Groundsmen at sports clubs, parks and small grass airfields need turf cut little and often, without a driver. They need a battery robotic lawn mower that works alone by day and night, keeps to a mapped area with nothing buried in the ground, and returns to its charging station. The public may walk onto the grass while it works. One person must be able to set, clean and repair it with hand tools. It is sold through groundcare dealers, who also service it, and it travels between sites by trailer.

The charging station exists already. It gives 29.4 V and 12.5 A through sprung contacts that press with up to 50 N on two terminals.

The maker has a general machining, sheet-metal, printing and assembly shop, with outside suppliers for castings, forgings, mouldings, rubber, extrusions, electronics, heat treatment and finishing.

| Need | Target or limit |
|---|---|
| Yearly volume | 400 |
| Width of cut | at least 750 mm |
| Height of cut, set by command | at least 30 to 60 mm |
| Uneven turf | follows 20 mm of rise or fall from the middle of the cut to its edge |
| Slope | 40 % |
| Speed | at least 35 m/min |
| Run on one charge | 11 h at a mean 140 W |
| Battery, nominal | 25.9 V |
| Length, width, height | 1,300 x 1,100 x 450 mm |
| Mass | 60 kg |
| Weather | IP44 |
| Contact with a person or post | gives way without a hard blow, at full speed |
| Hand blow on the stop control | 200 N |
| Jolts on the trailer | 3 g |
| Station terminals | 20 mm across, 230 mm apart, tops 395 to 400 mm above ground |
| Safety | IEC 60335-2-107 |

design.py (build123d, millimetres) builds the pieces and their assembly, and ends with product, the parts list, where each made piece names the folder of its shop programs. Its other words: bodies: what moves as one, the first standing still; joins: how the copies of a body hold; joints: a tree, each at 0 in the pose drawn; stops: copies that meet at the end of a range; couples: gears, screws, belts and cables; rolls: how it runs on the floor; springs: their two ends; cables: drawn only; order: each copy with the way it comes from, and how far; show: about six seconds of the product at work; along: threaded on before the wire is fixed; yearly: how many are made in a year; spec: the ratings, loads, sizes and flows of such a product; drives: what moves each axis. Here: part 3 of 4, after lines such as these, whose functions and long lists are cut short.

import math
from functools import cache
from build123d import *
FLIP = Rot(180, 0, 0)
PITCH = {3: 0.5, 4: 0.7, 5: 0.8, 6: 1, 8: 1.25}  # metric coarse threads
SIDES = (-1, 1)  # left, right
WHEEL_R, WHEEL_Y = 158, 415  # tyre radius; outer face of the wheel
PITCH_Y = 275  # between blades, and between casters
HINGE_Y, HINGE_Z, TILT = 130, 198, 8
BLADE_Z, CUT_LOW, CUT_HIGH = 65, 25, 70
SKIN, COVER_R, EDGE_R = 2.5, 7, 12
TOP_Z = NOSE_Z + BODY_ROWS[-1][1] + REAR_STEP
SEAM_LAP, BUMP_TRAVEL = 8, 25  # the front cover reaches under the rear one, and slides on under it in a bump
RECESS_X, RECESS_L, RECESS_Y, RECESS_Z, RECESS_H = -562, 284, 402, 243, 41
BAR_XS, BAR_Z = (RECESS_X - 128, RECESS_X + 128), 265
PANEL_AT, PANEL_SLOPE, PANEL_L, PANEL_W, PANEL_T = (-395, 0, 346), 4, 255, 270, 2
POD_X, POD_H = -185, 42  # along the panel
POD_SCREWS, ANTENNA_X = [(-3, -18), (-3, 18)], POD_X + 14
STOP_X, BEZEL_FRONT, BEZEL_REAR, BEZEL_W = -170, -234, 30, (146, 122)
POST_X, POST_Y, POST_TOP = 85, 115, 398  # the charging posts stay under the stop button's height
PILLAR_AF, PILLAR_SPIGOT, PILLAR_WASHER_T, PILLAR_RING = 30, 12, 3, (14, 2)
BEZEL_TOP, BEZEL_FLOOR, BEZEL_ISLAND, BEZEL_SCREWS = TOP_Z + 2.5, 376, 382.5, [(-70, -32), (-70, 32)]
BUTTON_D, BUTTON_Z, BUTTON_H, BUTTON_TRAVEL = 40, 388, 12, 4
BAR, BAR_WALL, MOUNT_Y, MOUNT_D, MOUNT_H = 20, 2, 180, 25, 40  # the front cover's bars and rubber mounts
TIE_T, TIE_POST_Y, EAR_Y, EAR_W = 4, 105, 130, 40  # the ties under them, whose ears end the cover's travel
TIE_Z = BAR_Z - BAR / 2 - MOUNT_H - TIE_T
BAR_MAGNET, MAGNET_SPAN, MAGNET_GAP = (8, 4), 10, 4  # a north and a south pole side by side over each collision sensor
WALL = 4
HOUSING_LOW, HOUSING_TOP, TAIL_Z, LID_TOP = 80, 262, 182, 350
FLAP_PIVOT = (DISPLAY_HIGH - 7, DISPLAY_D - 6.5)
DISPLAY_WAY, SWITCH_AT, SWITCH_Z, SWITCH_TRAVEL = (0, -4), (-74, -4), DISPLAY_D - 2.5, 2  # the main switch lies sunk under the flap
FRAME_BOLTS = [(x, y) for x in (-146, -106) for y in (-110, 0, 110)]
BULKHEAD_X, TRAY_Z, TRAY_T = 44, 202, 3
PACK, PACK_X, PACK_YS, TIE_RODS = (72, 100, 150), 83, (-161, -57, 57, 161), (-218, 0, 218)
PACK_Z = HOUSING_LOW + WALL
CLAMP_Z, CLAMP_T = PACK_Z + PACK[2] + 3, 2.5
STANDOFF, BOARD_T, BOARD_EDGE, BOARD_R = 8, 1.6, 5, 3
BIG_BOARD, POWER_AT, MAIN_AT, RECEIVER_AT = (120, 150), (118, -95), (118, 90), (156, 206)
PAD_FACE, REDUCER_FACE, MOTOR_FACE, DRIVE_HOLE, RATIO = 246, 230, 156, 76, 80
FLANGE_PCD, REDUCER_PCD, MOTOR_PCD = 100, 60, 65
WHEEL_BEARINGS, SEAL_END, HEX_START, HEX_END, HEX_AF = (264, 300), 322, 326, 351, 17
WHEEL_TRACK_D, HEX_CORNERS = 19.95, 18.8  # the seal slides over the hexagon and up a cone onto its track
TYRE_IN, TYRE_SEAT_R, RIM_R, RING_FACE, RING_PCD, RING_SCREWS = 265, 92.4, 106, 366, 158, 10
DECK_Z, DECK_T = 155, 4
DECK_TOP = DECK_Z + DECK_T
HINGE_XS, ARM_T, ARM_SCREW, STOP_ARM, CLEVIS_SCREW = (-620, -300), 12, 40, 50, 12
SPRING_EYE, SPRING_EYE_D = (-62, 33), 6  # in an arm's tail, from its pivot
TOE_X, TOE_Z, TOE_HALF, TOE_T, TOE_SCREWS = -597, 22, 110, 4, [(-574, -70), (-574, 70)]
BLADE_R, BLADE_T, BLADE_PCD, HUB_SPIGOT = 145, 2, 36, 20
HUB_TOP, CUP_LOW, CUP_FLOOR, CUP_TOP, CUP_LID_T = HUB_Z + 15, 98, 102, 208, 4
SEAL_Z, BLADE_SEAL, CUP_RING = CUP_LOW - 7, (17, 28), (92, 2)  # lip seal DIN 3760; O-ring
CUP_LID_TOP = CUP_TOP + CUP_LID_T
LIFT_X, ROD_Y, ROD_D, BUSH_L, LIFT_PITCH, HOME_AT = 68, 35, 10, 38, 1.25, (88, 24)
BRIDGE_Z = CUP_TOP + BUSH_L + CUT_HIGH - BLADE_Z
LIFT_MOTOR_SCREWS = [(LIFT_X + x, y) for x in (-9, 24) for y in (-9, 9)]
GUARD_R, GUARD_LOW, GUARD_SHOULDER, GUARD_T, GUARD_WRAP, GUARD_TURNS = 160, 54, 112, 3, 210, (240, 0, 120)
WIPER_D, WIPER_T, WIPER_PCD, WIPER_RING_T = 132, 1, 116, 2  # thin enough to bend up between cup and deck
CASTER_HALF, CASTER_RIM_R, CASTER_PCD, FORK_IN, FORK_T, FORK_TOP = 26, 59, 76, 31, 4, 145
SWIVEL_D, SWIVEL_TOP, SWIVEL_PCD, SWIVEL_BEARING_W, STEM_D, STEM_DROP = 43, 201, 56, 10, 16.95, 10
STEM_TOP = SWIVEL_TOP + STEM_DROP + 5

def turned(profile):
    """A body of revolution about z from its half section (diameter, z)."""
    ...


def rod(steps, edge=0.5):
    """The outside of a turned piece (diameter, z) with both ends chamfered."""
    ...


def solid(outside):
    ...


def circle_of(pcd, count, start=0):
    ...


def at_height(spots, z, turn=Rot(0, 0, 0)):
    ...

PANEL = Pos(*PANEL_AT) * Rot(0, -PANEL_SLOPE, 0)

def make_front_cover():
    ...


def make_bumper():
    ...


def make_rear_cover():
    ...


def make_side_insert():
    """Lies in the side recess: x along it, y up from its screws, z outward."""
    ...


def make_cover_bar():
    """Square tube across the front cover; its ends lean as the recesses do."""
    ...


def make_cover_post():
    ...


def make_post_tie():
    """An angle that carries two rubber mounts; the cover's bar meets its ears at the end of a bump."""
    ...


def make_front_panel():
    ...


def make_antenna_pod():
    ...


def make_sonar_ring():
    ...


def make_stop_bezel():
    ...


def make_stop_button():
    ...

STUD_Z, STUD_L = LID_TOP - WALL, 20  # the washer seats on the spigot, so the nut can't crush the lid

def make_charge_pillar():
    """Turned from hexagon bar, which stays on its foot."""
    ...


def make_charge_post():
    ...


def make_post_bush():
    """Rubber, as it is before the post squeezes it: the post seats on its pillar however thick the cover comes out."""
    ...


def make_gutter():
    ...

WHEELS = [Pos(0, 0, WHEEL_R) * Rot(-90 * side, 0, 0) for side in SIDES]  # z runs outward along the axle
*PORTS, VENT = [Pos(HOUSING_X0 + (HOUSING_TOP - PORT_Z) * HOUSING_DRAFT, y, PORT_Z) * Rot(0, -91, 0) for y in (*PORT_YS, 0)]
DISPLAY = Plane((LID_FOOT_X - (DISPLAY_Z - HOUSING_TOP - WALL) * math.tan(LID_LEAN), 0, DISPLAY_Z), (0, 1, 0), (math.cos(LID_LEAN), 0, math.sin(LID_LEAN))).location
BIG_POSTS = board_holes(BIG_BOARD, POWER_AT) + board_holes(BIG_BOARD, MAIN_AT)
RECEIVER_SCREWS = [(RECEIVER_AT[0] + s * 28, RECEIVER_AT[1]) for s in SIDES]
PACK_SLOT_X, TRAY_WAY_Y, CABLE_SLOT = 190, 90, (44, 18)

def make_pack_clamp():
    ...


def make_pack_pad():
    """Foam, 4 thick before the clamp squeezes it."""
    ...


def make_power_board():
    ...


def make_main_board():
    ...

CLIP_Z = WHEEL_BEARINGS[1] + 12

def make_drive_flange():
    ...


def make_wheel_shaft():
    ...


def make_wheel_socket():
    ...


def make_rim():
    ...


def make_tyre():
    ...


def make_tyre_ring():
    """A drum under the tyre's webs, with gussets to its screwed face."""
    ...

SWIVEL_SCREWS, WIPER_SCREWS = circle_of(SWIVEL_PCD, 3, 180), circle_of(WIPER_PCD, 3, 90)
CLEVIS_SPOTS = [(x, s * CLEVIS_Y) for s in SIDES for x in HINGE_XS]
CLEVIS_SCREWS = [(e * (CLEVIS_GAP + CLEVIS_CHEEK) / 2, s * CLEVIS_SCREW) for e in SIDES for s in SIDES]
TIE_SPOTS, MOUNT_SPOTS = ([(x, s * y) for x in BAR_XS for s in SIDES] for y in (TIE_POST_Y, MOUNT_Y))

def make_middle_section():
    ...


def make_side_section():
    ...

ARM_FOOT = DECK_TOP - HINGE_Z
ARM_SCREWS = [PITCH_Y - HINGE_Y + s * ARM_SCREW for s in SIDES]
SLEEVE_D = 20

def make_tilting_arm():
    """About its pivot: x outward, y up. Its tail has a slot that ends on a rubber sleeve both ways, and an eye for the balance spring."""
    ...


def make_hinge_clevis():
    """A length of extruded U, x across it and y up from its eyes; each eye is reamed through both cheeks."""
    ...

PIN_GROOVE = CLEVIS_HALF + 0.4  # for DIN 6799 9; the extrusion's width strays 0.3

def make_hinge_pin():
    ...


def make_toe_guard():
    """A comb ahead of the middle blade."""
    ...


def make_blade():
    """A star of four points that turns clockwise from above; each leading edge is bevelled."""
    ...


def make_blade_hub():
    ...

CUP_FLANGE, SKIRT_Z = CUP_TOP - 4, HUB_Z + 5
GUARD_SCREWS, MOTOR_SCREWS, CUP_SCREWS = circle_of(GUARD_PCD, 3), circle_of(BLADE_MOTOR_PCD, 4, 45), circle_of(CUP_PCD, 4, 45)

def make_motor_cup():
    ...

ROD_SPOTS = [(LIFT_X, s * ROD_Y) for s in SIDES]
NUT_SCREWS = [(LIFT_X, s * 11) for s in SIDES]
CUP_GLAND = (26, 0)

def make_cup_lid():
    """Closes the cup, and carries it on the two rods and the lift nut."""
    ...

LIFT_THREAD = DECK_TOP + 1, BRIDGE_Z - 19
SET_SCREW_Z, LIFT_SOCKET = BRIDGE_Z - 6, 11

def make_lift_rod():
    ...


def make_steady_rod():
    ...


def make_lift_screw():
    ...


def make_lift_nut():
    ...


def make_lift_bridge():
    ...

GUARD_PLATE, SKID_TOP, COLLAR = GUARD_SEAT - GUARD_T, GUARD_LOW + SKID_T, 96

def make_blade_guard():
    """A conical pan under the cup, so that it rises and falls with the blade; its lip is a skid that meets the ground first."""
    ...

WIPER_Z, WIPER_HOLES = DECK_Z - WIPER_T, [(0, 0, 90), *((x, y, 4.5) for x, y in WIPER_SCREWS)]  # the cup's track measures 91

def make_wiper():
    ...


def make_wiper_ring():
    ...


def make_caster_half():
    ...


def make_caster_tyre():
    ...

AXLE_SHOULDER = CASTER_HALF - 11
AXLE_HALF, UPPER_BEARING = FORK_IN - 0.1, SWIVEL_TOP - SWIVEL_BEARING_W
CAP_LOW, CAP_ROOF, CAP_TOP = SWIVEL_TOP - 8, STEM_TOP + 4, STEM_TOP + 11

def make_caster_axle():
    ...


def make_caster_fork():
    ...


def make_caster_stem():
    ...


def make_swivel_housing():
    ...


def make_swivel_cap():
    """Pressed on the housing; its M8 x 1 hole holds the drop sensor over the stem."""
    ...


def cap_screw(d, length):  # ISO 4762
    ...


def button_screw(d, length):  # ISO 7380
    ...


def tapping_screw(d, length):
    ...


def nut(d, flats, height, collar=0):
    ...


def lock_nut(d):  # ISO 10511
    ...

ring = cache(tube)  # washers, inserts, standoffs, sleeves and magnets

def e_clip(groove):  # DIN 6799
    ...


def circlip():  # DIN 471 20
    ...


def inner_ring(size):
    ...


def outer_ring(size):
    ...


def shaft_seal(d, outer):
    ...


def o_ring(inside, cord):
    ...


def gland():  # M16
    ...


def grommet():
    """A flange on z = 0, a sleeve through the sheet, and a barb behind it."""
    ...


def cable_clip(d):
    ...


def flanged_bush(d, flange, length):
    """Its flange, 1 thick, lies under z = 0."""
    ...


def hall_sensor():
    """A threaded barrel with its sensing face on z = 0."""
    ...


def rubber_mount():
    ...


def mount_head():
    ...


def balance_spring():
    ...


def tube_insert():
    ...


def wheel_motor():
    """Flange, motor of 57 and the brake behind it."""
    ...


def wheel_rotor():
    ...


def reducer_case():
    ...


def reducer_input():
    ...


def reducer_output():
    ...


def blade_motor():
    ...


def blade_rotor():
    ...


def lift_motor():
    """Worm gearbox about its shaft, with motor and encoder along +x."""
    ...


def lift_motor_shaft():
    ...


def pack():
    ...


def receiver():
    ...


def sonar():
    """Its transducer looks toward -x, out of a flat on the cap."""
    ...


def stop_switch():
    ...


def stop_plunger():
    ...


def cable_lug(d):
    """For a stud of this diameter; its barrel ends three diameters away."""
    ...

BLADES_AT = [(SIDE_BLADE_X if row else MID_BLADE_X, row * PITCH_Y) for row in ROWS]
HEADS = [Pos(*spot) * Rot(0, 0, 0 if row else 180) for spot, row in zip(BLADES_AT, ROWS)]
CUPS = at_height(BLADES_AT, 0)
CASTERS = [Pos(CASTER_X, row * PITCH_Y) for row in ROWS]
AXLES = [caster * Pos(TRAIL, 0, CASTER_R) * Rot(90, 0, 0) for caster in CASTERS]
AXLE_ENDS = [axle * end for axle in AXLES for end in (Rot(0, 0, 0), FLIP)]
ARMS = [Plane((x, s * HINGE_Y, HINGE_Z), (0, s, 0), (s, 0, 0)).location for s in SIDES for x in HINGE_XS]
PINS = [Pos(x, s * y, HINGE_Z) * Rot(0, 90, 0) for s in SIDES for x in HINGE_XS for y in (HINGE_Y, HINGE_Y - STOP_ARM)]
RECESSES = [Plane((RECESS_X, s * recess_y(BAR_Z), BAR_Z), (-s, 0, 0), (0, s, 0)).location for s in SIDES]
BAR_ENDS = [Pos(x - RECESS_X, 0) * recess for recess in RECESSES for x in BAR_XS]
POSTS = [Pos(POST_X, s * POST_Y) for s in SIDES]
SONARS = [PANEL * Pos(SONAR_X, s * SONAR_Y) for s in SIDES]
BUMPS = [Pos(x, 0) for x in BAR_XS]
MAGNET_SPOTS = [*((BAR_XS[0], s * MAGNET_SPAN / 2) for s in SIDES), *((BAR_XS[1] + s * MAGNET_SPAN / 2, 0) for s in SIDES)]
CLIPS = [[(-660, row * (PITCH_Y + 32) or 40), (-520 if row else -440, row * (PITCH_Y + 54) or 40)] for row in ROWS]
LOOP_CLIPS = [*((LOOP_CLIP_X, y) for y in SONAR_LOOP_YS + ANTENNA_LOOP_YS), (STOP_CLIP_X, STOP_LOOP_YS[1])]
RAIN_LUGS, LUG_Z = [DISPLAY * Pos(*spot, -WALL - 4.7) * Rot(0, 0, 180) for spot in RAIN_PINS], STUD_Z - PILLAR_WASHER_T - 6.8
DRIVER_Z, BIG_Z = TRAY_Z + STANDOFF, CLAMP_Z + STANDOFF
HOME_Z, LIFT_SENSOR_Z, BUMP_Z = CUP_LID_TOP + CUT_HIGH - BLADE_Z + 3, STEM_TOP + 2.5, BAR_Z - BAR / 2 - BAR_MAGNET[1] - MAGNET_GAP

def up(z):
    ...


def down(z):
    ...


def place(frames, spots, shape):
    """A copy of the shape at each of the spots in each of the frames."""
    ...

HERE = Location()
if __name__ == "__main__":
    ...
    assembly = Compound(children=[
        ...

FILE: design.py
        *place(HERE, [Pos(PACK_X, y, PACK_Z) for y in PACK_YS], pack()),  # Battery pack
        *place(HERE, [Pos(PACK_X, y, PACK_Z + PACK[2] - 0.5) for y in PACK_YS], make_pack_pad()),  # Pack pad
        *place(HERE, [Pos(PACK_X, y, HOUSING_LOW + 17) for y in TIE_RODS], ring(6, 5, -10, 0)),  # Rod insert
        *place(HERE, [Pos(PACK_X, y, HOUSING_LOW + 167) for y in TIE_RODS], turned(solid(rod([(5, -160), (5, 0)])))),  # Tie rod
        make_pack_clamp(),  # Pack clamp-1
        *place(HERE, [Pos(PACK_X, y, CLAMP_Z + CLAMP_T) for y in TIE_RODS], lock_nut(5)),  # Clamp nut
        *place(HERE, [Pos(PACK_SLOT_X, y, CLAMP_Z + CLAMP_T) * Rot(0, 0, 90) for y in PACK_YS], grommet()),  # Clamp grommet
        *place(HERE, at_height(BIG_POSTS, CLAMP_Z), ring(4.2, 3, 0, STANDOFF)),  # Clamp standoff
        Pos(*POWER_AT, BIG_Z) * make_power_board(),  # Power board-1
        Pos(*MAIN_AT, BIG_Z) * make_main_board(),  # Main board-1
        *place(HERE, at_height(BIG_POSTS, BIG_Z + BOARD_T), button_screw(3, 6)),  # Board screw
        Pos(*RECEIVER_AT, CLAMP_Z + CLAMP_T) * receiver(),  # Positioning receiver-1
        *place(HERE, at_height(RECEIVER_SCREWS, CLAMP_Z, FLIP), button_screw(4, 8)),  # Receiver screw

        *place(WHEELS, HERE, make_drive_flange()),  # Drive flange
        *place(WHEELS, up(238.7), o_ring(71, 2.5)),  # Flange O-ring
        *place(WHEELS, at_height(circle_of(FLANGE_PCD, 6), PAD_FACE), ring(7, 6, -12, 0)),  # Flange insert
        *place(WHEELS, at_height(circle_of(FLANGE_PCD, 6), PAD_FACE + 8), cap_screw(6, 20)),  # Flange screw
        *place(WHEELS, HERE, wheel_motor()),  # Wheel motor
        *place(WHEELS, HERE, wheel_rotor()),  # Wheel motor rotor
        *place(WHEELS, at_height(circle_of(MOTOR_PCD, 4, 45), MOTOR_FACE - 6, FLIP), cap_screw(4, 16)),  # Wheel motor screw
        *place(WHEELS, HERE, reducer_case()),  # Reducer
        *place(WHEELS, HERE, reducer_input()),  # Reducer input
        *place(WHEELS, HERE, reducer_output()),  # Reducer output
        *place(WHEELS, at_height(circle_of(REDUCER_PCD, 4, 45), PAD_FACE + 8), ring(9, 5.7, 0, 1)),  # Reducer washer
        *place(WHEELS, at_height(circle_of(REDUCER_PCD, 4, 45), PAD_FACE + 9), cap_screw(5, 35)),  # Reducer screw
        *place(WHEELS, [up(z) for z in WHEEL_BEARINGS], outer_ring(6004)),  # Wheel bearing outer
        *place(WHEELS, [up(z) for z in WHEEL_BEARINGS], inner_ring(6004)),  # Wheel bearing inner
        *place(WHEELS, HERE, ring(26, 20.2, WHEEL_BEARINGS[0] + 12, WHEEL_BEARINGS[1])),  # Bearing spacer
        *place(WHEELS, HERE, make_wheel_shaft()),  # Wheel shaft
        *place(WHEELS, up(CLIP_Z + 0.05), circlip()),  # Wheel circlip
        *place(WHEELS, down(SEAL_END), shaft_seal(WHEEL_TRACK_D, 42)),  # Wheel seal
        *place(WHEELS, HERE, make_rim()),  # Rim
        *place(WHEELS, HERE, make_wheel_socket()),  # Wheel socket
        *place(WHEELS, HERE, make_tyre()),  # Tyre
        *place(WHEELS, HERE, make_tyre_ring()),  # Tyre ring
        *place(WHEELS, at_height(circle_of(RING_PCD, RING_SCREWS), RING_FACE - 3.5, FLIP), tapping_screw(4.2, 16)),  # Ring screw
        *place(WHEELS, up(HEX_END), ring(12, 8.4, 0, 4)),  # Wheel sleeve
        *place(WHEELS, up(HEX_END + 4), ring(16, 8.4, 0, 1.6)),  # Wheel washer
        *place(WHEELS, up(HEX_END + 5.6), button_screw(8, 20)),  # Wheel screw

        make_middle_section(),  # Middle section-1
        *place(HERE, at_height(FRAME_BOLTS, DECK_TOP + 0.75), o_ring(8, 2)),  # Frame O-ring
        *place(HERE, at_height(FRAME_BOLTS, DECK_Z, FLIP), ring(11, 6.7, 0, 1)),  # Sealing washer
        *place(HERE, at_height(FRAME_BOLTS, DECK_Z - 1, FLIP), button_screw(6, 20)),  # Frame bolt
        *place(HERE, at_height(FRAME_BOLTS, DECK_TOP + WALL + TRAY_T), lock_nut(6)),  # Frame nut
        make_toe_guard(),  # Toe guard-1
        *place(HERE, at_height(TOE_SCREWS, DECK_Z - TOE_T, FLIP), button_screw(5, 16)),  # Toe screw
        *place(HERE, at_height(TOE_SCREWS, DECK_TOP), lock_nut(5)),  # Toe nut
        *place(HERE, at_height(CLEVIS_SPOTS, HINGE_Z, Plane.XZ.location), make_hinge_clevis()),  # Hinge clevis
        *place(at_height(CLEVIS_SPOTS, 0), at_height(CLEVIS_SCREWS, DECK_Z, FLIP), button_screw(6, 16)),  # Clevis screw
        *place(HERE, [Pos(0, s * PITCH_Y) for s in SIDES], make_side_section()),  # Side section
        *place(ARMS, HERE, make_tilting_arm()),  # Tilting arm
        *place(ARMS, [Pos(x, ARM_FOOT - DECK_T) * Rot(90, 0, 0) for x in ARM_SCREWS], button_screw(6, 16)),  # Arm screw
        *place(ARMS, [up(-ARM_T / 2), down(ARM_T / 2)], flanged_bush(12, 20, 6)),  # Hinge bush
        *place(PINS, HERE, make_hinge_pin()),  # Hinge pin
        *place(PINS, up(PIN_GROOVE + 0.1), e_clip(9)),  # Hinge clip
        *place(PINS[1::2], HERE, ring(SLEEVE_D, 11.95, -7, 7)),  # Stop sleeve
        Pos(HINGE_XS[0], 0, HINGE_Z + SPRING_EYE[1]) * Rot(-90, 0, 0) * balance_spring(),  # Balance spring-1

        *place(CUPS, HERE, make_motor_cup()),  # Motor cup
        *place(CUPS, up(SEAL_Z), shaft_seal(*BLADE_SEAL)),  # Blade seal
        *place(HEADS, HERE, blade_motor()),  # Blade motor
        *place(HEADS, HERE, blade_rotor()),  # Blade motor rotor
        *place(HEADS, at_height(MOTOR_SCREWS, CUP_LOW, FLIP), ring(9, 5.7, 0, 1)),  # Blade motor washer
        *place(HEADS, at_height(MOTOR_SCREWS, CUP_LOW - 1, FLIP), cap_screw(5, 12)),  # Blade motor screw
        *place(HEADS, up(CUP_TOP + 0.75), o_ring(*CUP_RING)),  # Cup O-ring
        *place(HEADS, HERE, make_cup_lid()),  # Cup lid
        *place(HEADS, at_height(CUP_SCREWS, CUP_FLANGE, FLIP), tapping_screw(3.5, 13)),  # Cup screw
        *place(HEADS, Pos(*CUP_GLAND, CUP_LID_TOP), gland()),  # Cup gland
        *place(HEADS, at_height(ROD_SPOTS, CUP_TOP), ring(14, ROD_D, 0, 16)),  # Lower lift bush
        *place(HEADS, at_height(ROD_SPOTS, CUP_TOP + BUSH_L - 16), ring(14, ROD_D, 0, 16)),  # Upper lift bush
        *place(HEADS, Pos(LIFT_X, 0), make_lift_nut()),  # Lift nut
        *place(HEADS, at_height(NUT_SCREWS, CUP_LID_TOP + 3), tapping_screw(2.9, 9.5)),  # Nut screw
        *place(HEADS, Pos(*HOME_AT, CUP_LID_TOP - 2), ring(6, 0, 0, 3)),  # Home magnet
        *place(HEADS, HERE, make_blade_hub()),  # Blade hub
        *place(HEADS, down(BLADE_Z + 0.2), ring(17, 6.4, 0, 3)),  # Hub washer
        *place(HEADS, down(BLADE_Z - 2.8), button_screw(6, 16)),  # Hub screw
        *place(HEADS, up(BLADE_Z), make_blade()),  # Blade
        *place(HEADS, at_height(circle_of(BLADE_PCD, 4, 45), BLADE_Z, FLIP), button_screw(5, 10)),  # Blade screw
        *place(HEADS, Pos(*ROD_SPOTS[0]), make_lift_rod()),  # Lift rod
        *place(HEADS, Pos(*ROD_SPOTS[1]), make_steady_rod()),  # Steady rod
        *place(HEADS, at_height(ROD_SPOTS, DECK_Z, FLIP), ring(15, 5.3, 0, 1.2)),  # Rod washer
        *place(HEADS, at_height(ROD_SPOTS, DECK_Z - 1.2, FLIP), button_screw(5, 12)),  # Rod screw
        *place(HEADS, HERE, make_lift_bridge()),  # Lift bridge
        *place(HEADS, at_height(ROD_SPOTS, BRIDGE_Z + DECK_T), button_screw(5, 12)),  # Bridge screw
        *place(HEADS, Pos(LIFT_X, 0, BRIDGE_Z + DECK_T), lift_motor()),  # Lift gearmotor
        *place(HEADS, Pos(LIFT_X, 0, BRIDGE_Z + DECK_T), lift_motor_shaft()),  # Lift gearmotor shaft
        *place(HEADS, at_height(LIFT_MOTOR_SCREWS, BRIDGE_Z, FLIP), button_screw(3, 8)),  # Gearmotor screw
        *place(HEADS, Pos(LIFT_X, 0, DECK_TOP) * FLIP, flanged_bush(5, 11, 5)),  # Thrust bush
        *place(HEADS, Pos(LIFT_X, 0), make_lift_screw()),  # Lift screw
        *place(HEADS, Pos(LIFT_X + 7.5, 0, SET_SCREW_Z) * Rot(0, 90, 0), turned(solid([(3.1, -5), (4, -4.5), (4, 0)]))),  # Set screw
        *place(HEADS, Pos(*HOME_AT, HOME_Z), hall_sensor()),  # Home sensor
        *place(HEADS, Pos(*HOME_AT, BRIDGE_Z + DECK_T), nut(8, 13, 4)),  # Home sensor nut
        *place(HERE, [Pos(*spot) * Rot(0, 0, turn) for spot, turn in zip(BLADES_AT, GUARD_TURNS)], make_blade_guard()),  # Blade guard
        *place(CUPS, at_height(GUARD_SCREWS, GUARD_PLATE, FLIP), button_screw(5, 10)),  # Guard screw
        *place(CUPS, HERE, make_wiper()),  # Wiper
        *place(CUPS, HERE, make_wiper_ring()),  # Wiper ring
        *place(CUPS, at_height(WIPER_SCREWS, DECK_TOP), button_screw(4, 16)),  # Wiper screw
        *place(CUPS, at_height(WIPER_SCREWS, WIPER_Z - WIPER_RING_T, FLIP), lock_nut(4)),  # Wiper nut
        *place(HERE, at_height(sum(CLIPS, []), DECK_TOP), cable_clip(5)),  # Cable clip
        *place(HERE, at_height(LOOP_CLIPS, LID_TOP), cable_clip(6.2)),  # Loop clip

        *place(CASTERS, HERE, make_swivel_housing()),  # Swivel housing
        *place(CASTERS, at_height(SWIVEL_SCREWS, DECK_Z, FLIP), button_screw(5, 12)),  # Swivel screw
        *place(CASTERS, [up(DECK_Z), up(UPPER_BEARING)], outer_ring(6003)),  # Swivel bearing outer
        *place(CASTERS, [up(DECK_Z), up(UPPER_BEARING)], inner_ring(6003)),  # Swivel bearing inner
        *place(CASTERS, HERE, ring(22, 17.2, DECK_Z + SWIVEL_BEARING_W, UPPER_BEARING)),  # Swivel spacer
        *place(CASTERS, HERE, make_swivel_cap()),  # Swivel cap
        *place(CASTERS, up(LIFT_SENSOR_Z), hall_sensor()),  # Drop sensor
        *place(CASTERS, up(CAP_TOP), nut(8, 13, 4)),  # Drop sensor nut
        *place(CASTERS, HERE, make_caster_stem()),  # Caster stem
        *place(CASTERS, up(STEM_TOP - 5), e_clip(12)),  # Stem clip
        *place(CASTERS, up(STEM_TOP - 3), ring(6, 0, 0, 3)),  # Stem magnet
        *place(CASTERS, HERE, make_caster_fork()),  # Caster fork
        *place(CASTERS, down(FORK_TOP - FORK_T), button_screw(8, 16)),  # Fork screw
        *place(AXLES, HERE, make_caster_axle()),  # Caster axle
        *place(AXLE_ENDS, up(FORK_IN + FORK_T), ring(22, 6.6, 0, 2)),  # Axle washer
        *place(AXLE_ENDS, up(FORK_IN + FORK_T + 2), button_screw(6, 16)),  # Axle screw
        *place(AXLE_ENDS, up(AXLE_SHOULDER), outer_ring(6000)),  # Caster bearing outer
        *place(AXLE_ENDS, up(AXLE_SHOULDER), inner_ring(6000)),  # Caster bearing inner
        *place(AXLE_ENDS, HERE, make_caster_half()),  # Caster half
        *place(AXLES, HERE, make_caster_tyre()),  # Caster tyre
        *place(AXLES, at_height(circle_of(CASTER_PCD, 4, 45), 14), cap_screw(4, 35)),  # Caster screw
        *place(AXLES, at_height(circle_of(CASTER_PCD, 4, 45), -14, FLIP), lock_nut(4)),  # Caster nut

        *place(HERE, at_height(TIE_SPOTS, DECK_TOP), make_cover_post()),  # Cover post
        *place(HERE, at_height(TIE_SPOTS, DECK_Z, FLIP), button_screw(6, 16)),  # Cover post screw
        *place(BUMPS, up(TIE_Z), make_post_tie()),  # Post tie
        *place(HERE, at_height(TIE_SPOTS, TIE_Z + TIE_T), button_screw(6, 16)),  # Tie screw
        *place(HERE, at_height(MOUNT_SPOTS, TIE_Z + TIE_T), rubber_mount()),  # Rubber mount
        *place(HERE, at_height(MOUNT_SPOTS, BAR_Z - BAR / 2, FLIP), mount_head()),  # Mount head
        *place(HERE, at_height(MOUNT_SPOTS, TIE_Z, FLIP), lock_nut(6)),  # Mount nut
        *place(BUMPS, down(BUMP_Z), hall_sensor()),  # Collision sensor
        *place(BUMPS, up(TIE_Z + TIE_T), nut(8, 13, 4)),  # Collision sensor nut
        *place(BUMPS, up(BAR_Z), make_cover_bar()),  # Cover bar
        *place(HERE, at_height(MAGNET_SPOTS, BUMP_Z + MAGNET_GAP), ring(BAR_MAGNET[0], 0, 0, BAR_MAGNET[1])),  # Bar magnet
        *place(HERE, at_height(MOUNT_SPOTS, BAR_Z - BAR / 2 + BAR_WALL), cap_screw(6, 12)),  # Bar screw
        *place(BAR_ENDS, up(-SKIN - 1), tube_insert()),  # Tube insert
        make_front_cover(),  # Front cover-1
        make_bumper(),  # Bumper-1
        *place(RECESSES, HERE, make_side_insert()),  # Side insert
        *place(BAR_ENDS, up(3.5), button_screw(6, 20)),  # Side screw
        PANEL * make_front_panel(),  # Front panel-1
        PANEL * Pos(POD_X, 0, PANEL_T) * make_antenna_pod(),  # Antenna pod-1
        PANEL * Pos(ANTENNA_X, 0, PANEL_T) * ring(22, 0, 0, 14),  # Antenna-1
        *place(PANEL, [Pos(POD_X + x, y, -SKIN) * FLIP for x, y in POD_SCREWS], tapping_screw(3.5, 13)),  # Pod screw
        *place(SONARS, up(PANEL_T), make_sonar_ring()),  # Sonar ring
        *place(SONARS, up(PANEL_T + 1.5), sonar()),  # Ultrasonic sensor
        *place(SONARS, down(-SKIN), nut(18, 24, 4)),  # Sonar nut

        make_rear_cover(),  # Rear cover-1
        make_gutter(),  # Gutter-1
        make_stop_bezel(),  # Stop bezel-1
        *place(HERE, at_height(BEZEL_SCREWS, BEZEL_FLOOR - 2.5), ring(5, 4, -8, 0)),  # Bezel insert
        *place(HERE, at_height(BEZEL_SCREWS, BEZEL_FLOOR), button_screw(4, 10)),  # Bezel screw
        Pos(STOP_X, 0, BEZEL_ISLAND) * stop_switch(),  # Stop switch-1
        Pos(STOP_X, 0, BEZEL_ISLAND) * stop_plunger(),  # Stop plunger-1
        Pos(STOP_X, 0, BEZEL_ISLAND - 2.5) * FLIP * nut(22, 27, 4),  # Switch nut-1
        Pos(STOP_X, 0, BUTTON_Z) * make_stop_button(),  # Stop button-1
        *place(POSTS, HERE, make_charge_pillar()),  # Charge pillar
        *place(POSTS, up(LID_TOP - 0.75), o_ring(*PILLAR_RING)),  # Pillar O-ring
        *place(POSTS, down(STUD_Z), ring(28, 9, 0, PILLAR_WASHER_T)),  # Pillar washer
        *place(POSTS, down(STUD_Z - PILLAR_WASHER_T), nut(8, 13, 6.8)),  # Pillar nut
        *place(POSTS, up(LUG_Z), cable_lug(8)),  # Cable lug
        *place(POSTS, down(LUG_Z - 1), nut(8, 13, 6.8)),  # Lug nut
        *place(POSTS, [down(TOP_Z - SKIN), up(TOP_Z)], make_post_bush()),  # Post bush
        *place(POSTS, HERE, make_charge_post()),  # Charge post
        *place(POSTS, up(POST_TOP - 7), cap_screw(6, 20)),  # Charge post screw
    ])


# ---- The product

def named(k, *pieces):
    """The copies in the k-th of several like units; "Screw*4" is a piece that each unit has four of."""
    pairs = [(piece.split("*") + ["1"])[:2] for piece in pieces]
    return [f"{name}-{k * int(count) + i + 1}" for name, count in pairs for i in range(int(count))]


def made(name, material, finish):
    return {name: {"folder": name.lower().replace(" ", "_"), "material": material, "finish": finish}}


def bought(label, *names, **more):
    return {name: {"bought": label, **more} for name in names}


def threads(d, spots, z0, z1, male=False, pitch=None):
    return [{"male": male, "d": d, "pitch": pitch or PITCH[d], "from": [x, y, z0], "to": [x, y, z1]} for x, y in spots]


def put(copies, way=None, travel=30, **more):
    return {"put": copies, **({"from": [round(v, 5) for v in way], "travel": travel} if way else {}), **more}


def group(name, steps, way, travel):
    return [{"group": name, "steps": steps}, put(["@" + name], way, travel)]


def pairs(kind, firsts, seconds):
    """Joins each of the first copies to its share of the second ones."""
    return [[copy, seconds[i * len(seconds) // len(firsts)], kind] for i, copy in enumerate(firsts)]


def cable(d, *points, finish="black rubber"):
    return {"d": d, "finish": finish, "through": [[body, [round(v, 2) for v in spot], list(way)] for body, spot, way in points]}


CARBON, BLACK, TEXTURED, RUBBER, ALLOY, STEEL = "#2b2c2f plastic", "#141415 plastic", "#1f1d20 plastic", "#232325 rubber", "aluminium", "stainless steel"
SHEET, BAR_STOCK, NYLON = "aluminium 5052-H32", "aluminium 6061-T6", "PA6-GF30"
ABOVE, BELOW, AHEAD, BEHIND, LEFT, RIGHT = (0, 0, 1), (0, 0, -1), (-1, 0, 0), (1, 0, 0), (0, -1, 0), (0, 1, 0)
SIDE_NAMES, ROW_NAMES, ORIGIN = ("left", "right"), ("left", "middle", "right"), [(0, 0)]
SECTIONS, DECKS = ("left section", "chassis", "right section"), ("Side section-1", "Middle section-1", "Side section-2")
FACING, PANEL_UP, PORT_WAY = Plane(DISPLAY).z_dir, Plane(PANEL).z_dir, Plane(VENT).z_dir
WHEEL_MOTOR = "brushless motor 57 mm, 24 V 125 W, 0.37 N m at 3300 rpm, with Hall sensors and a 1 N m spring brake"
REDUCER = "planetary reducer 72 mm, 80:1, 50 N m, keyed shaft 14"
BLADE_MOTOR = "brushless motor 78 mm, 24 V 100 W, 0.32 N m at 3000 rpm, with Hall sensors and two sealed bearings, keyed shaft 12 with a ground seal track 17"
LIFT_MOTOR = "DC motor 24 V 4 W with worm gear and pulse encoder, 96 rpm, 0.3 N m"
STOP_SWITCH = "stop push switch 22 mm, IP67, 2 NC contacts, 24 V 2 A, spring return, with plug"
MOUNT = "rubber mount 25 x 40, 40 Shore A, 3 N/mm in shear, M6 stud and M6 hole"
MAIN_SWITCH = "latching push switch 16 mm, IP67 with its O-ring, 36 V 3 A"

# Machine screws without a lock nut come with a patch of thread lock; they are listed by their plain standard
PIECES = {
    **made("Front cover", "ASA", CARBON), **made("Rear cover", "ASA", CARBON), **made("Bumper", "ASA", TEXTURED), **made("Front panel", "ASA", CARBON),
    **made("Side insert", "ASA", BLACK), **made("Antenna pod", "ASA", BLACK), **made("Sonar ring", "acetal (POM)", BLACK), **made("Stop bezel", "ASA", "#27496b plastic"),
    **made("Stop button", "ASA", "#b5202c plastic"), **made("Gutter", SHEET, "black paint"), **made("Cover bar", "aluminium 6063-T6", ALLOY), **made("Cover post", BAR_STOCK, ALLOY),
    **made("Post tie", SHEET, ALLOY), **made("Charge pillar", "brass C360", "tin"), **made("Charge post", "stainless steel 303", STEEL), **made("Post bush", "rubber EPDM", "#141415 rubber"),
    **made("Housing", "ASA", BLACK), **made("Housing lid", "ASA", BLACK), **made("Left tail buffer", "rubber EPDM", "#141415 rubber"), **made("Right tail buffer", "rubber EPDM", "#141415 rubber"),
    **made("Display case", "ASA", BLACK), **made("Display gasket", "foam", "black foam"), **made("Display flap", "ASA", BLACK), **made("Rain pin", "stainless steel 303", STEEL), **made("Board tray", SHEET, ALLOY),
    **made("Pack clamp", SHEET, ALLOY), **made("Pack pad", "foam", "grey foam"), **made("Driver board", "FR4", "green plastic"), **made("Power board", "FR4", "green plastic"),
    **made("Main board", "FR4", "green plastic"), **made("Drive flange", BAR_STOCK, ALLOY), **made("Wheel shaft", "stainless steel 303", STEEL), **made("Wheel socket", BAR_STOCK, ALLOY),
    **made("Rim", NYLON, BLACK), **made("Tyre", "rubber NR", RUBBER), **made("Tyre ring", NYLON, BLACK), **made("Middle section", SHEET, "black paint"),
    **made("Side section", SHEET, "black paint"), **made("Tilting arm", BAR_STOCK, ALLOY), **made("Hinge clevis", "aluminium 6063-T6", ALLOY), **made("Hinge pin", "stainless steel 303", STEEL),
    **made("Toe guard", SHEET, "black paint"), **made("Blade", "stainless steel 420", STEEL), **made("Blade hub", BAR_STOCK, ALLOY), **made("Motor cup", "aluminium A356", ALLOY),
    **made("Cup lid", NYLON, BLACK), **made("Lift rod", "stainless steel 303", STEEL), **made("Steady rod", "stainless steel 303", STEEL), **made("Lift screw", "stainless steel 303", STEEL), **made("Lift nut", "acetal (POM)", "white plastic"),
    **made("Lift bridge", SHEET, ALLOY), **made("Blade guard", "PP", BLACK), **made("Wiper", "rubber EPDM", "black rubber"), **made("Wiper ring", SHEET, ALLOY), **made("Caster half", NYLON, BLACK),
    **made("Caster tyre", "rubber NR", "#171718 rubber"), **made("Caster axle", "stainless steel 303", STEEL), **made("Caster fork", "stainless steel 304", STEEL),
    **made("Caster stem", "stainless steel 420", STEEL), **made("Swivel housing", BAR_STOCK, ALLOY), **made("Swivel cap", BAR_STOCK, ALLOY),

    **bought(WHEEL_MOTOR, "Wheel motor", grams=1050, finish="black paint", material="aluminium"), **bought(WHEEL_MOTOR, "Wheel motor rotor", grams=300, finish="steel", material="steel"),
    **bought(REDUCER, "Reducer", grams=1150, finish="steel", material="steel", threads=threads(5, circle_of(REDUCER_PCD, 4, 45), REDUCER_FACE, REDUCER_FACE - 13) + threads(4, circle_of(MOTOR_PCD, 4, 45), MOTOR_FACE, MOTOR_FACE + 12)),
    **bought(REDUCER, "Reducer input", grams=70, finish="steel", material="steel"), **bought(REDUCER, "Reducer output", grams=400, finish="steel", material="steel"),
    **bought(BLADE_MOTOR, "Blade motor", grams=850, finish="black paint", material="aluminium", threads=threads(5, MOTOR_SCREWS, CUP_FLOOR, CUP_FLOOR + 10)),
    **bought(BLADE_MOTOR, "Blade motor rotor", grams=380, finish="steel", material="steel", threads=threads(6, ORIGIN, BLADE_Z + 1, BLADE_Z + 17)),
    **bought(LIFT_MOTOR, "Lift gearmotor", grams=150, finish="zinc steel", material="steel", threads=threads(3, [(x - LIFT_X, y) for x, y in LIFT_MOTOR_SCREWS], 0, 6)),
    **bought(LIFT_MOTOR, "Lift gearmotor shaft", grams=8, finish="steel", material="steel"),
    **bought(STOP_SWITCH, "Stop switch", grams=30, finish=BLACK, material="PA6", threads=threads(22, ORIGIN, 0, -14, True, 1)), **bought(STOP_SWITCH, "Stop plunger", grams=4, finish=BLACK, material="PA6"),
    **bought("panel nut M22 x 1", "Switch nut", grams=8, finish="brass", material="brass", threads=threads(22, ORIGIN, 0, 4, pitch=1)),
    **bought(MAIN_SWITCH, "Main switch", grams=14, finish=STEEL, material="stainless steel", threads=threads(16, ORIGIN, 0, -16, True, 1)), **bought(MAIN_SWITCH, "Main plunger", grams=2, finish=STEEL, material="stainless steel"),
    **bought("panel nut M16 x 1", "Main switch nut", grams=3, finish="brass", material="brass", threads=threads(16, ORIGIN, 0, 3, pitch=1)),
    **bought("keyed panel socket 16 mm, IP68 with its gasket", "Housing socket", grams=8, finish=BLACK, material="PA6", threads=threads(16, ORIGIN, 0, -11, True, 1.5) + threads(15, ORIGIN, 3, 12, True, 1)),
    **bought("keyed cable plug for a 16 mm socket, IP68, with coupling nut and cable clamp", "Loom plug", grams=14, finish=BLACK, material="PA6", threads=threads(15, ORIGIN, 4, 12, pitch=1)),
    **bought("membrane vent M16 x 1.5, IP67 with its O-ring", "Vent plug", grams=4, finish=BLACK, material="PA6", threads=threads(16, ORIGIN, 0, -10, True, 1.5)),
    **bought("gland lock nut M16 x 1.5", "Socket nut", grams=2, finish=BLACK, material="PA6", threads=threads(16, ORIGIN, 0, 5, pitch=1.5)),
    **bought("oblong snap grommet 44 x 18, for sheet to 3", "Tray grommet", "Clamp grommet", grams=2, finish="black rubber", material="TPE"),
    **bought("self-adhesive cable clip 16 x 16", "Cable clip", grams=1, finish=BLACK, material="PA6"),
    **bought("self-adhesive cable clip 16 x 16 with releasable tie", "Loop clip", grams=1, finish=BLACK, material="PA6"),  # each tie is pulled tight on its leads; all are drawn alike
    **bought("lithium-ion pack 25.9 V 15 Ah with protection board, thermistor and 20 A fuse", "Battery pack", grams=2000, finish="#23508c plastic", material="ABS"),
    **bought("RTK satellite receiver with LTE and Bluetooth, 5 V 3 W", "Positioning receiver", grams=90, finish=ALLOY, material="aluminium", threads=threads(4, [(x - RECEIVER_AT[0], 0) for x, _ in RECEIVER_SCREWS], 0, 8)),

    **bought("satellite and LTE antenna 22 x 14, with coaxial plug", "Antenna", grams=15, finish="white plastic", material="ABS"),
    **bought("serial touch display 3.5 inch, 5 V 1.5 W, with gasket tape", "Touch display", grams=60, finish="#10161c plastic", material="glass"),
    **bought("ultrasonic sensor M18 with right-angle head, IP67, 5 V, with plug", "Ultrasonic sensor", grams=30, finish="chrome", material="aluminium", threads=threads(18, ORIGIN, 0, -28, True, 1)),
    **bought("panel nut M18 x 1", "Sonar nut", grams=7, finish="brass", material="brass", threads=threads(18, ORIGIN, 0, 4, pitch=1)),
    **bought("unipolar Hall sensor M8 x 1, IP67, 5 V, open collector, on at 20 mT and off at 12 mT", "Home sensor", "Drop sensor", grams=12, finish=STEEL, material="stainless steel", threads=threads(8, ORIGIN, 0, 40, True, 1)),
    **bought("linear Hall sensor M8 x 1, IP67, 5 V, output 0 to 3.3 V", "Collision sensor", grams=12, finish=STEEL, material="stainless steel", threads=threads(8, ORIGIN, 0, 40, True, 1)),
    **bought(MOUNT, "Rubber mount", grams=21, finish="black rubber", material="rubber", threads=threads(6, ORIGIN, 0, -12, True)),
    **bought(MOUNT, "Mount head", grams=19, finish="black rubber", material="rubber", threads=threads(6, ORIGIN, 0, 12)),
    **bought("tension spring 2.5 x 20, 100 free inside its hooks, 2.7 N/mm, stainless", "Balance spring", grams=55, finish=STEEL, material="stainless steel"),
    **bought("ribbed tube insert 20 x 20 x 2 with M6 thread", "Tube insert", grams=9, finish=BLACK, material="PA6", threads=threads(6, ORIGIN, 0, -20)),
    **bought("flanged polymer bush 12 x 14 x 6", "Hinge bush", grams=1, finish="#d8c76a plastic", material="acetal (POM)"),
    **bought("flanged polymer bush 5 x 7 x 5", "Thrust bush", grams=0.2, finish="#d8c76a plastic", material="acetal (POM)"),
    **bought("polymer bush 10 x 14 x 16", "Lower lift bush", "Upper lift bush", grams=2, finish="#d8c76a plastic", material="acetal (POM)"),
    **bought("spacer sleeve 17.2 x 22 x 26", "Swivel spacer", grams=10, finish=ALLOY, material="aluminium"), **bought("spacer sleeve 20.2 x 26 x 24", "Bearing spacer", grams=40, finish="steel", material="steel"),
    **bought("spacer sleeve 8.4 x 12 x 4", "Wheel sleeve", grams=2, finish=STEEL, material="stainless steel"), **bought("spacer sleeve 5.3 x 8 x 3.5", "Tail sleeve", grams=1, finish=STEEL, material="stainless steel"),
    **bought("rubber sleeve 12 x 20 x 14", "Stop sleeve", grams=3, finish="black rubber", material="rubber"),
    **bought("shaft seal 20 x 42 x 7 NBR", "Wheel seal", grams=10, finish="black rubber", material="rubber NBR"), **bought("shaft seal 17 x 28 x 7 NBR", "Blade seal", grams=4, finish="black rubber", material="rubber NBR"),
    **bought("sealing cord 3 mm EPDM, joined to a ring", "Lid seal", grams=14, finish="black rubber", material="rubber EPDM"),
    **bought("circlip DIN 471 20 x 1.2", "Wheel circlip", grams=2, finish="blackened steel", material="spring steel"),
    **bought("ring cable lug M8, 2.5 mm2", "Cable lug", grams=5, finish="tin", material="copper"), **bought("ring cable lug M5, 0.5 mm2", "Rain lug", grams=1, finish="tin", material="copper"),
    **bought("large washer ISO 7094 8", "Pillar washer", grams=13, finish=STEEL, material="stainless steel"),
    **bought("large washer ISO 7093 5", "Tail washer", "Rod washer", grams=1.5, finish=STEEL, material="stainless steel"), **bought("thick washer DIN 6340 6.4 x 17 x 3", "Hub washer", grams=4.5, finish=STEEL, material="stainless steel"),
    **{name: {"bought": f"bonded sealing washer {size} x 1, stainless with NBR lip", "grams": grams, "finish": STEEL, "material": "stainless steel"}
       for size, grams, *names in (("6.7 x 11", 0.4, "Sealing washer"), ("5.7 x 9", 0.25, "Reducer washer", "Blade motor washer", "Rain washer"), ("4.5 x 7", 0.15, "Display washer")) for name in names},
    **bought("large washer ISO 7094 6, black", "Axle washer", grams=5, finish="blackened steel", material="stainless steel"),
    **{f"{name} bearing {which}": {"bought": f"ball bearing {size}-2RS, sealed", "grams": grams * share, "finish": "steel", "material": "bearing steel 100Cr6"}
       for name, size, grams in (("Wheel", 6004, 68), ("Swivel", 6003, 39), ("Caster", 6000, 20)) for which, share in (("outer", 0.75), ("inner", 0.25))},
    **bought("ORING 71x2.5", "Flange O-ring"), **bought("ORING 92x2", "Cup O-ring"), **bought("ORING 8x2", "Frame O-ring"), **bought("ORING 14x2", "Pillar O-ring"), **bought("GLAND M16", "Cup gland"), **bought("MAGNET 6x3", "Home magnet", "Stem magnet"), **bought("MAGNET 8x4", "Bar magnet"),
    **bought("INSERT M4x8", "Lid insert", "Bezel insert"), **bought("INSERT M5x10", "Tail insert", "Rod insert"), **bought("INSERT M6x12", "Flange insert"), **bought("STANDOFF M3x8", "Tray standoff", "Clamp standoff"),
    **bought("ISO2338 3x8", "Flap pin", finish=STEEL), **bought("DIN6799 9", "Hinge clip"), **bought("DIN6799 12", "Stem clip"), **bought("ISO7089 M8", "Wheel washer"), **bought("ROD M5x160", "Tie rod"), **bought("ISO4026 M4x5", "Set screw"),
    **{name: {"bought": label, "finish": STEEL} for label, names in {
        "ISO4762 M4x12": ["Lid screw"], "ISO4762 M4x14": ["Display screw"], "ISO4762 M4x16": ["Wheel motor screw"], "ISO4762 M4x35": ["Caster screw"], "ISO4762 M5x12": ["Blade motor screw"], "ISO4762 M5x35": ["Reducer screw"],
        "ISO4762 M6x12": ["Bar screw"], "ISO4762 M6x20": ["Flange screw", "Charge post screw"], "ISO7380 M3x6": ["Driver screw", "Board screw"], "ISO7380 M3x8": ["Gearmotor screw"], "ISO7380 M4x8": ["Receiver screw"],
        "ISO7380 M4x16": ["Wiper screw"], "ISO7380 M5x10": ["Blade screw", "Guard screw"], "ISO7380 M5x12": ["Rod screw", "Bridge screw", "Swivel screw"], "ISO7380 M5x16": ["Tail screw", "Toe screw"],
        "ISO7380 M6x16": ["Clevis screw", "Arm screw", "Hub screw", "Axle screw", "Cover post screw", "Tie screw"], "ISO7380 M6x20": ["Frame bolt"],
        "ISO7380 M8x16": ["Fork screw"], "ISO7380 M8x20": ["Wheel screw"], "TAPPING 2.9x9.5": ["Nut screw"], "TAPPING 3.5x13": ["Cup screw", "Pod screw"],
        "TAPPING 4.2x16": ["Ring screw"], "ISO10511 M4": ["Caster nut", "Display nut", "Wiper nut"], "ISO7040 M5": ["Clamp nut", "Toe nut"], "ISO7040 M6": ["Frame nut", "Mount nut"],
        "ISO4032 M5": ["Rain nut", "Rain lug nut"], "ISO4032 M8": ["Pillar nut", "Lug nut"], "ISO4035 M8x1": ["Home sensor nut", "Drop sensor nut", "Collision sensor nut"]}.items() for name in names},
    **bought("ISO7380 M6x20", "Side screw", finish="blackened steel"), **bought("ISO7380 M4x10", "Bezel screw", finish="blackened steel")}
PIECES["Lift screw"]["threads"] = threads(8, ORIGIN, *LIFT_THREAD, True)
PIECES["Lift nut"]["threads"] = threads(8, ORIGIN, CUP_TOP - 5, CUP_LID_TOP + 3)

BODIES = {"chassis": [], "flap": ["Display flap-1"], "stop button": ["Stop button-1", "Stop plunger-1"], "main button": ["Main plunger-1"],
          "cover": named(0, "Mount head*4", "Cover bar*2", "Bar magnet*4", "Bar screw*4", "Tube insert*4", "Front cover", "Bumper", "Side insert*2", "Side screw*4", "Front panel", "Antenna pod", "Antenna", "Pod screw*2",
                         "Sonar ring*2", "Ultrasonic sensor*2", "Sonar nut*2")}
FLAP_AT = (DISPLAY * Pos(0, *FLAP_PIVOT)).position
JOINTS = [{"name": "flap", "type": "hinge", "on": "chassis", "moves": "flap", "at": FLAP_AT, "axis": LEFT, "range": [0, 110], "holds_by": "hand"},
          {"name": "stop", "type": "slide", "on": "chassis", "moves": "stop button", "at": [STOP_X, 0, BUTTON_Z], "axis": BELOW, "range": [0, BUTTON_TRAVEL], "holds_by": ["Stop switch-1", "Stop plunger-1"]},
          {"name": "main switch", "type": "slide", "on": "chassis", "moves": "main button", "at": (DISPLAY * Pos(*SWITCH_AT, SWITCH_Z)).position, "axis": -FACING, "range": [0, SWITCH_TRAVEL], "after": {"flap": 90},
           "holds_by": ["Main switch-1", "Main plunger-1"]},
          # The four mounts shear: 300 N at the end of the travel. They also give a few millimetres sideways, which is left out
          {"name": "bump", "type": "slide", "on": "chassis", "moves": "cover", "at": [RECESS_X, 0, BAR_Z], "axis": BEHIND, "range": [0, BUMP_TRAVEL], "holds_by": ["Rubber mount-1", "Mount head-1"]}]
COUPLES, DRIVES, STOPS = [], [], [{"joint": "bump", "at": BUMP_TRAVEL, "between": ["Cover bar-1", "Post tie-1"]}]
# It pulls with 100 N on both front arms, and so moves 45 N from the side casters to the middle one, which then stays down on a climb of 45 %
SPRINGS = [{"copy": "Balance spring-1", **{end: [f"{side} section", [HINGE_XS[0], s * (HINGE_Y + SPRING_EYE[0]), HINGE_Z + SPRING_EYE[1]]] for end, side, s in zip(("from", "to"), SIDE_NAMES, SIDES)}}]
# Inserts, standoffs, bushes, seals and tube inserts are sold oversize, and drawn at the size of their holes
JOINS = [["Bumper-1", "Front cover-1", "glue"], ["Gutter-1", "Rear cover-1", "glue"], ["Stop bezel-1", "Rear cover-1", "glue"], ["Touch display-1", "Display case-1", "glue"],
         ["Antenna-1", "Front panel-1", "glue"], ["Stop button-1", "Stop plunger-1", "glue"], ["Display gasket-1", "Display case-1", "glue"],
         *pairs("snap", named(0, "Tray grommet*2"), ["Board tray-1"]), *pairs("snap", named(0, "Clamp grommet*4"), ["Pack clamp-1"]),
         *pairs("glue", named(0, "Cable clip*6"), DECKS), *pairs("glue", named(0, "Loop clip*5"), ["Housing lid-1"]), *pairs("press", named(0, "Thrust bush*3"), DECKS),
         *pairs("press", named(0, "Lid insert*14", "Tail insert*2", "Rod insert*3", "Flange insert*12"), ["Housing-1"]), *pairs("press", named(0, "Bezel insert*2"), ["Housing lid-1"]),
         *pairs("press", named(0, "Tray standoff*20"), ["Board tray-1"]), *pairs("press", named(0, "Clamp standoff*8"), ["Pack clamp-1"]), *pairs("glue", named(0, "Flap pin*2"), ["Display case-1"]),
         *pairs("glue", named(0, "Pack pad*4"), named(0, "Battery pack*4")), *pairs("glue", named(0, "Bar magnet*4"), named(0, "Cover bar*2")),
         *pairs("press", named(0, "Tube insert*4"), named(0, "Cover bar*2") * 2),
         *pairs("press", named(0, "Hinge bush*8"), named(0, "Tilting arm*4")), *pairs("snap", named(0, "Hinge clip*8"), named(0, "Hinge pin*8")),
         *pairs("overmould", named(0, "Rim*2"), named(0, "Wheel socket*2")), *pairs("snap", named(0, "Wheel circlip*2"), named(0, "Wheel shaft*2")),
         *pairs("press", named(0, "Wheel bearing outer*4"), named(0, "Drive flange*2")), *pairs("press", named(0, "Wheel bearing inner*4"), named(0, "Wheel shaft*2")),
         *pairs("press", named(0, "Wheel seal*2"), named(0, "Drive flange*2")), *pairs("press", named(0, "Reducer input*2"), named(0, "Wheel motor rotor*2")),
         *pairs("press", named(0, "Flange O-ring*2"), named(0, "Drive flange*2")),
         *pairs("press", named(0, "Blade seal*3"), named(0, "Motor cup*3")), *pairs("press", named(0, "Lower lift bush*6", "Upper lift bush*6"), named(0, "Cup lid*3") * 2), *pairs("glue", named(0, "Home magnet*3"), named(0, "Cup lid*3")),
         *pairs("press", named(0, "Swivel bearing outer*6"), named(0, "Swivel housing*3")), *pairs("press", named(0, "Swivel cap*3"), named(0, "Swivel housing*3")),
         *pairs("snap", named(0, "Stem clip*3"), named(0, "Caster stem*3")), *pairs("glue", named(0, "Stem magnet*3"), named(0, "Caster stem*3")),
         *pairs("press", named(0, "Caster bearing outer*6"), named(0, "Caster half*6")), *pairs("press", named(0, "Caster bearing inner*6"), named(0, "Caster axle*3"))]

for k, (side, s) in enumerate(zip(SIDE_NAMES, SIDES)):
    BODIES[f"{side} wheel"] = named(k, "Reducer output", "Wheel shaft", "Wheel bearing inner*2", "Bearing spacer", "Wheel circlip", "Rim", "Wheel socket", "Tyre", "Tyre ring", "Ring screw*10", "Wheel sleeve", "Wheel washer", "Wheel screw")
    BODIES[f"{side} rotor"] = named(k, "Wheel motor rotor", "Reducer input")
    BODIES[f"{side} section"] = named(k, "Side section", "Tilting arm*2", "Arm screw*4", "Hinge bush*4")
    JOINTS += [{"name": f"{side} {part}", "type": "hinge", "on": "chassis", "moves": f"{side} {part}", "at": [0, s * y, WHEEL_R], "axis": LEFT} for part, y in (("wheel", WHEEL_BEARINGS[1]), ("rotor", MOTOR_FACE))]
    # Each side section rides on its caster, and over a hollow on its guard's skid
    JOINTS += [{"name": f"{side} tilt", "type": "hinge", "on": "chassis", "moves": f"{side} section", "at": [sum(HINGE_XS) / 2, s * HINGE_Y, HINGE_Z], "axis": [s, 0, 0], "range": [-TILT, TILT], "holds_by": "load"}]
    STOPS += [{"joint": f"{side} tilt", "at": end * TILT, "between": named(2 * k, "Tilting arm", "Stop sleeve")} for end in SIDES]
    COUPLES += [{"follows": f"{side} rotor", "drive": f"{side} wheel", "ratio": RATIO, "between": named(k, "Reducer input", "Reducer output"), "unit": True}]
    # 0.37 N m x 80 x 0.7 = 20 N m, and 30 at the driver's limit of 9 A; 40 m/min on a radius of 158 is 242 degrees a second
    DRIVES += [{"joint": f"{side} wheel", "by": named(k, "Wheel motor", "Wheel motor rotor"), "rated": 20, "peak": 30, "speed": 242, "brake": True}]

for k, (row, section) in enumerate(zip(ROW_NAMES, SECTIONS)):
    BODIES[section] += named(k, "Lift rod", "Steady rod", "Rod washer*2", "Rod screw*2", "Lift bridge", "Bridge screw*2", "Lift gearmotor", "Gearmotor screw*4", "Home sensor", "Home sensor nut",
                             "Wiper", "Wiper ring", "Wiper screw*3", "Wiper nut*3", "Swivel housing", "Swivel screw*3", "Swivel bearing outer*2", "Swivel cap", "Drop sensor", "Drop sensor nut", "Thrust bush", "Cable clip*2")
    BODIES[f"{row} head"] = named(k, "Motor cup", "Blade seal", "Blade motor", "Blade motor washer*4", "Blade motor screw*4", "Cup O-ring", "Cup lid", "Cup screw*4", "Cup gland",
                                  "Lower lift bush*2", "Upper lift bush*2", "Lift nut", "Nut screw*2", "Home magnet", "Blade guard", "Guard screw*3")
    BODIES[f"{row} blade"] = named(k, "Blade motor rotor", "Blade hub", "Hub washer", "Hub screw", "Blade", "Blade screw*4")
    BODIES[f"{row} lift screw"] = named(k, "Lift gearmotor shaft", "Lift screw", "Set screw")
    BODIES[f"{row} swivel"] = named(k, "Swivel bearing inner*2", "Swivel spacer")
    BODIES[f"{row} fork"] = named(k, "Caster stem", "Stem clip", "Stem magnet", "Caster fork", "Fork screw", "Caster axle", "Axle washer*2", "Axle screw*2", "Caster bearing inner*2")
    BODIES[f"{row} caster"] = named(k, "Caster half*2", "Caster tyre", "Caster bearing outer*2", "Caster screw*4", "Caster nut*4")
    lift_at, stem_at = (HEADS[k] * Pos(LIFT_X, 0, CUP_TOP)).position, (CASTERS[k] * up(DECK_Z)).position
    JOINTS += [{"name": f"{row} height", "type": "slide", "on": section, "moves": f"{row} head", "at": lift_at, "axis": ABOVE, "range": [CUT_LOW - BLADE_Z, CUT_HIGH - BLADE_Z]},
               {"name": f"{row} lift screw", "type": "hinge", "on": section, "moves": f"{row} lift screw", "at": lift_at, "axis": ABOVE},
               {"name": f"{row} blade", "type": "hinge", "on": f"{row} head", "moves": f"{row} blade", "at": [*BLADES_AT[k], CUP_FLOOR], "axis": BELOW},
               {"name": f"{row} swivel", "type": "hinge", "on": section, "moves": f"{row} swivel", "at": stem_at, "axis": ABOVE},
               {"name": f"{row} drop", "type": "slide", "on": f"{row} swivel", "moves": f"{row} fork", "at": stem_at, "axis": BELOW, "range": [0, STEM_DROP], "holds_by": "load"},
               {"name": f"{row} caster", "type": "hinge", "on": f"{row} fork", "moves": f"{row} caster", "at": AXLES[k].position, "axis": LEFT}]
    STOPS += [{"joint": f"{row} drop", "at": 0, "between": [f"Caster stem-{k + 1}", f"Swivel bearing inner-{2 * k + 1}"]},
              {"joint": f"{row} drop", "at": STEM_DROP, "between": [f"Stem clip-{k + 1}", f"Swivel bearing inner-{2 * k + 2}"]}]
    COUPLES += [{"follows": f"{row} lift screw", "drive": f"{row} height", "ratio": -360 / LIFT_PITCH, "between": named(k, "Lift screw", "Lift nut")}]
    # M8 and its thrust face take 1.65 N mm for each newton, so 0.3 N m lifts 180 N; 96 rpm x 1.25 is 2 mm a second
    DRIVES += [{"joint": f"{row} height", "by": named(k, "Lift gearmotor", "Lift gearmotor shaft"), "rated": 100, "peak": 180, "speed": 2},
               {"joint": f"{row} blade", "by": named(k, "Blade motor", "Blade motor rotor"), "rated": 0.32, "peak": 0.5, "speed": 18000}]


def drive_steps(k, out, inward):
    bearing = lambda i: named(2 * k + i, "Wheel bearing outer", "Wheel bearing inner")
    shaft = [put(named(k, "Wheel shaft")), put(bearing(0), out, 90), put(named(k, "Bearing spacer"), out, 80)]  # each bearing is pressed by the ring that is being seated, the outer one by both
    return [*group(f"drive {k + 1}", [
        put(named(k, "Drive flange")), *group(f"shaft {k + 1}", shaft, inward, 125), put(bearing(1), out, 55), put(named(k, "Wheel circlip"), out, 45),
        put(named(k, "Wheel seal"), out, 40), put(named(k, "Flange O-ring"), inward, 15), put(named(k, "Reducer", "Reducer input", "Reducer output"), inward, 35), put(named(k, "Reducer washer*4"), out, 10), put(named(k, "Reducer screw*4"), out, 40),
        put(named(k, "Wheel motor", "Wheel motor rotor"), inward, 25), put(named(k, "Wheel motor screw*4"), inward, 20)], out, 225), put(named(k, "Flange screw*6"), out, 25)]


def wheel_steps(k, out, inward):
    return [*group(f"wheel {k + 1}", [put(named(k, "Wheel socket")), put(named(k, "Rim"), out, 30), put(named(k, "Tyre"), inward, 100), put(named(k, "Tyre ring"), inward, 110), put(named(k, "Ring screw*10"), inward, 20)], out, 175),
            put(named(k, "Wheel sleeve"), out, 70), put(named(k, "Wheel washer"), out, 70), put(named(k, "Wheel screw"), out, 85)]


def section_steps(k, out):
    """Each hinge is pinned on the bench, and its clevis is screwed down last, where the arms bring it."""
    def hinge(i):
        arm = [put(named(i, "Tilting arm")), put([f"Hinge bush-{2 * i + 1}"], (-out[1], 0, 0), 10), put([f"Hinge bush-{2 * i + 2}"], (out[1], 0, 0), 10), put(named(i, "Stop sleeve"), BEHIND, 15)]
        return group(f"hinge {i + 1}", [put(named(i, "Hinge clevis")), *group(f"arm {i + 1}", arm, ABOVE, 55), put(named(i, "Hinge pin*2"), AHEAD, 52), put(named(i, "Hinge clip*2"), ABOVE, 25)], ABOVE, 10)
    return [*group(f"section {k + 1}", [put(named(k, "Side section")), *hinge(2 * k), *hinge(2 * k + 1), put(named(k, "Arm screw*4"), BELOW, 20)], ABOVE, 40), put(named(k, "Clevis screw*8"), BELOW, 20)]


def head_steps(k):
    outward = BEHIND if k != 1 else AHEAD
    lid = [put(named(k, "Cup lid")), put(named(k, "Lower lift bush*2"), BELOW, 20), put(named(k, "Upper lift bush*2", "Lift nut", "Home magnet", "Cup gland"), ABOVE, 40), put(named(k, "Nut screw*2"), ABOVE, 12)]
    head = [put(named(k, "Motor cup")), put(named(k, "Blade motor", "Blade motor rotor"), ABOVE, 145), put(named(k, "Blade motor washer*4"), BELOW, 25), put(named(k, "Blade motor screw*4"), BELOW, 35),
            put(named(k, "Blade seal"), BELOW, 30), put(named(k, "Cup O-ring"), ABOVE, 5), *group(f"cup lid {k + 1}", lid, ABOVE, 15), put(named(k, "Cup screw*4"), BELOW, 15)]
    lift = [put(named(k, "Lift bridge")), put(named(k, "Lift gearmotor", "Lift gearmotor shaft"), ABOVE, 20), put(named(k, "Gearmotor screw*4"), BELOW, 10), put(named(k, "Lift screw"), BELOW, 15), put(named(k, "Set screw"), outward, 8)]
    return [put(named(k, "Lift rod", "Steady rod", "Thrust bush", "Cable clip*2"), ABOVE, 10), *(put(named(k, piece), BELOW, 35) for piece in ("Rod washer*2", "Rod screw*2", "Wiper", "Wiper ring")),
            put(named(k, "Wiper screw*3"), ABOVE, 20), put(named(k, "Wiper nut*3"), BELOW, 15),
            *group(f"head {k + 1}", head, ABOVE, 190), *group(f"lift {k + 1}", lift, ABOVE, 95), put(named(k, "Bridge screw*2", "Home sensor"), ABOVE, 40), put(named(k, "Home sensor nut"), ABOVE, 15)]


def blade_steps(k):
    return [put(named(k, "Blade guard"), BELOW, 50), put(named(k, "Guard screw*3"), BELOW, 15), put(named(k, "Blade hub"), BELOW, 25), put(named(k, "Hub washer"), BELOW, 15), put(named(k, "Hub screw"), BELOW, 20), put(named(k, "Blade"), BELOW, 20), put(named(k, "Blade screw*4"), BELOW, 15)]


def caster_steps(k):
    rings = lambda i, piece: named(2 * k + i, f"{piece} bearing outer", f"{piece} bearing inner")
    half = lambda i, way, back: group(f"caster half {2 * k + i + 1}", [put(named(2 * k + i, "Caster half")), put(rings(i, "Caster"), back, 25)], way, 35)
    wheel = [put(named(k, "Caster axle")), *half(0, LEFT, RIGHT), put(named(k, "Caster tyre"), RIGHT, 60), *half(1, RIGHT, LEFT), put(named(k, "Caster nut*4"), RIGHT, 15), put(named(k, "Caster screw*4"), LEFT, 50)]
    fork = [put(named(k, "Caster fork")), put(named(k, "Caster stem"), ABOVE, 5), put(named(k, "Fork screw"), BELOW, 15), put(named(k, "Stem magnet"), ABOVE, 5), *group(f"caster wheel {k + 1}", wheel, BELOW, 95),
            *(put(named(2 * k + i, piece), way, 20) for i, way in enumerate((LEFT, RIGHT)) for piece in ("Axle washer", "Axle screw"))]
    return [*group(f"swivel {k + 1}", [put(named(k, "Swivel housing")), put(rings(0, "Swivel"), BELOW, 12), put(named(k, "Swivel spacer"), ABOVE, 40), put(rings(1, "Swivel"), ABOVE, 12)], ABOVE, 10), put(named(k, "Swivel screw*3"), BELOW, 15),
            *group(f"fork {k + 1}", fork, BELOW, 70), put(named(k, "Stem clip"), AHEAD, 25), put(named(k, "Swivel cap"), ABOVE, 25), put(named(k, "Drop sensor"), ABOVE, 12), put(named(k, "Drop sensor nut"), ABOVE, 40)]


OUTWARD = list(enumerate(((LEFT, RIGHT), (RIGHT, LEFT))))
ORDER = [
    put(["Housing-1"]), put(named(0, "Lid insert*14", "Rod insert*3"), ABOVE, 15),
    *(put(named(k, "Flange insert*6", "Tail insert"), out, 15) for k, (out, _) in OUTWARD), *(step for k, ways in OUTWARD for step in drive_steps(k, *ways)),
    *group("tray", [put(["Board tray-1"]), put(named(0, "Tray standoff*20"), BELOW, 10), put(named(0, "Tray grommet*2"), AHEAD, 10)], ABOVE, 110), put(named(0, "Frame O-ring*6"), BELOW, 10),
    *group("middle section", [put(["Middle section-1"]), put(["Toe guard-1"], BELOW, 35), put(named(0, "Toe screw*2"), BELOW, 20), put(named(0, "Toe nut*2"), ABOVE, 15)], BELOW, 90),
    put(named(0, "Sealing washer*6"), BELOW, 10), put(named(0, "Frame bolt*6"), BELOW, 25), put(named(0, "Frame nut*6"), ABOVE, 15),
    put([*named(0, "Housing socket*8"), "Vent plug-1"], PORT_WAY, 15), put(named(0, "Socket nut*9"), -PORT_WAY, 12),
    *(step for k, (out, _) in OUTWARD for step in section_steps(k, out)), *(step for k in range(3) for step in head_steps(k) + caster_steps(k)),
    put(["Balance spring-1"], ABOVE, 30), put(named(0, "Cover post*4"), ABOVE, 10), put(named(0, "Cover post screw*4"), BELOW, 20),
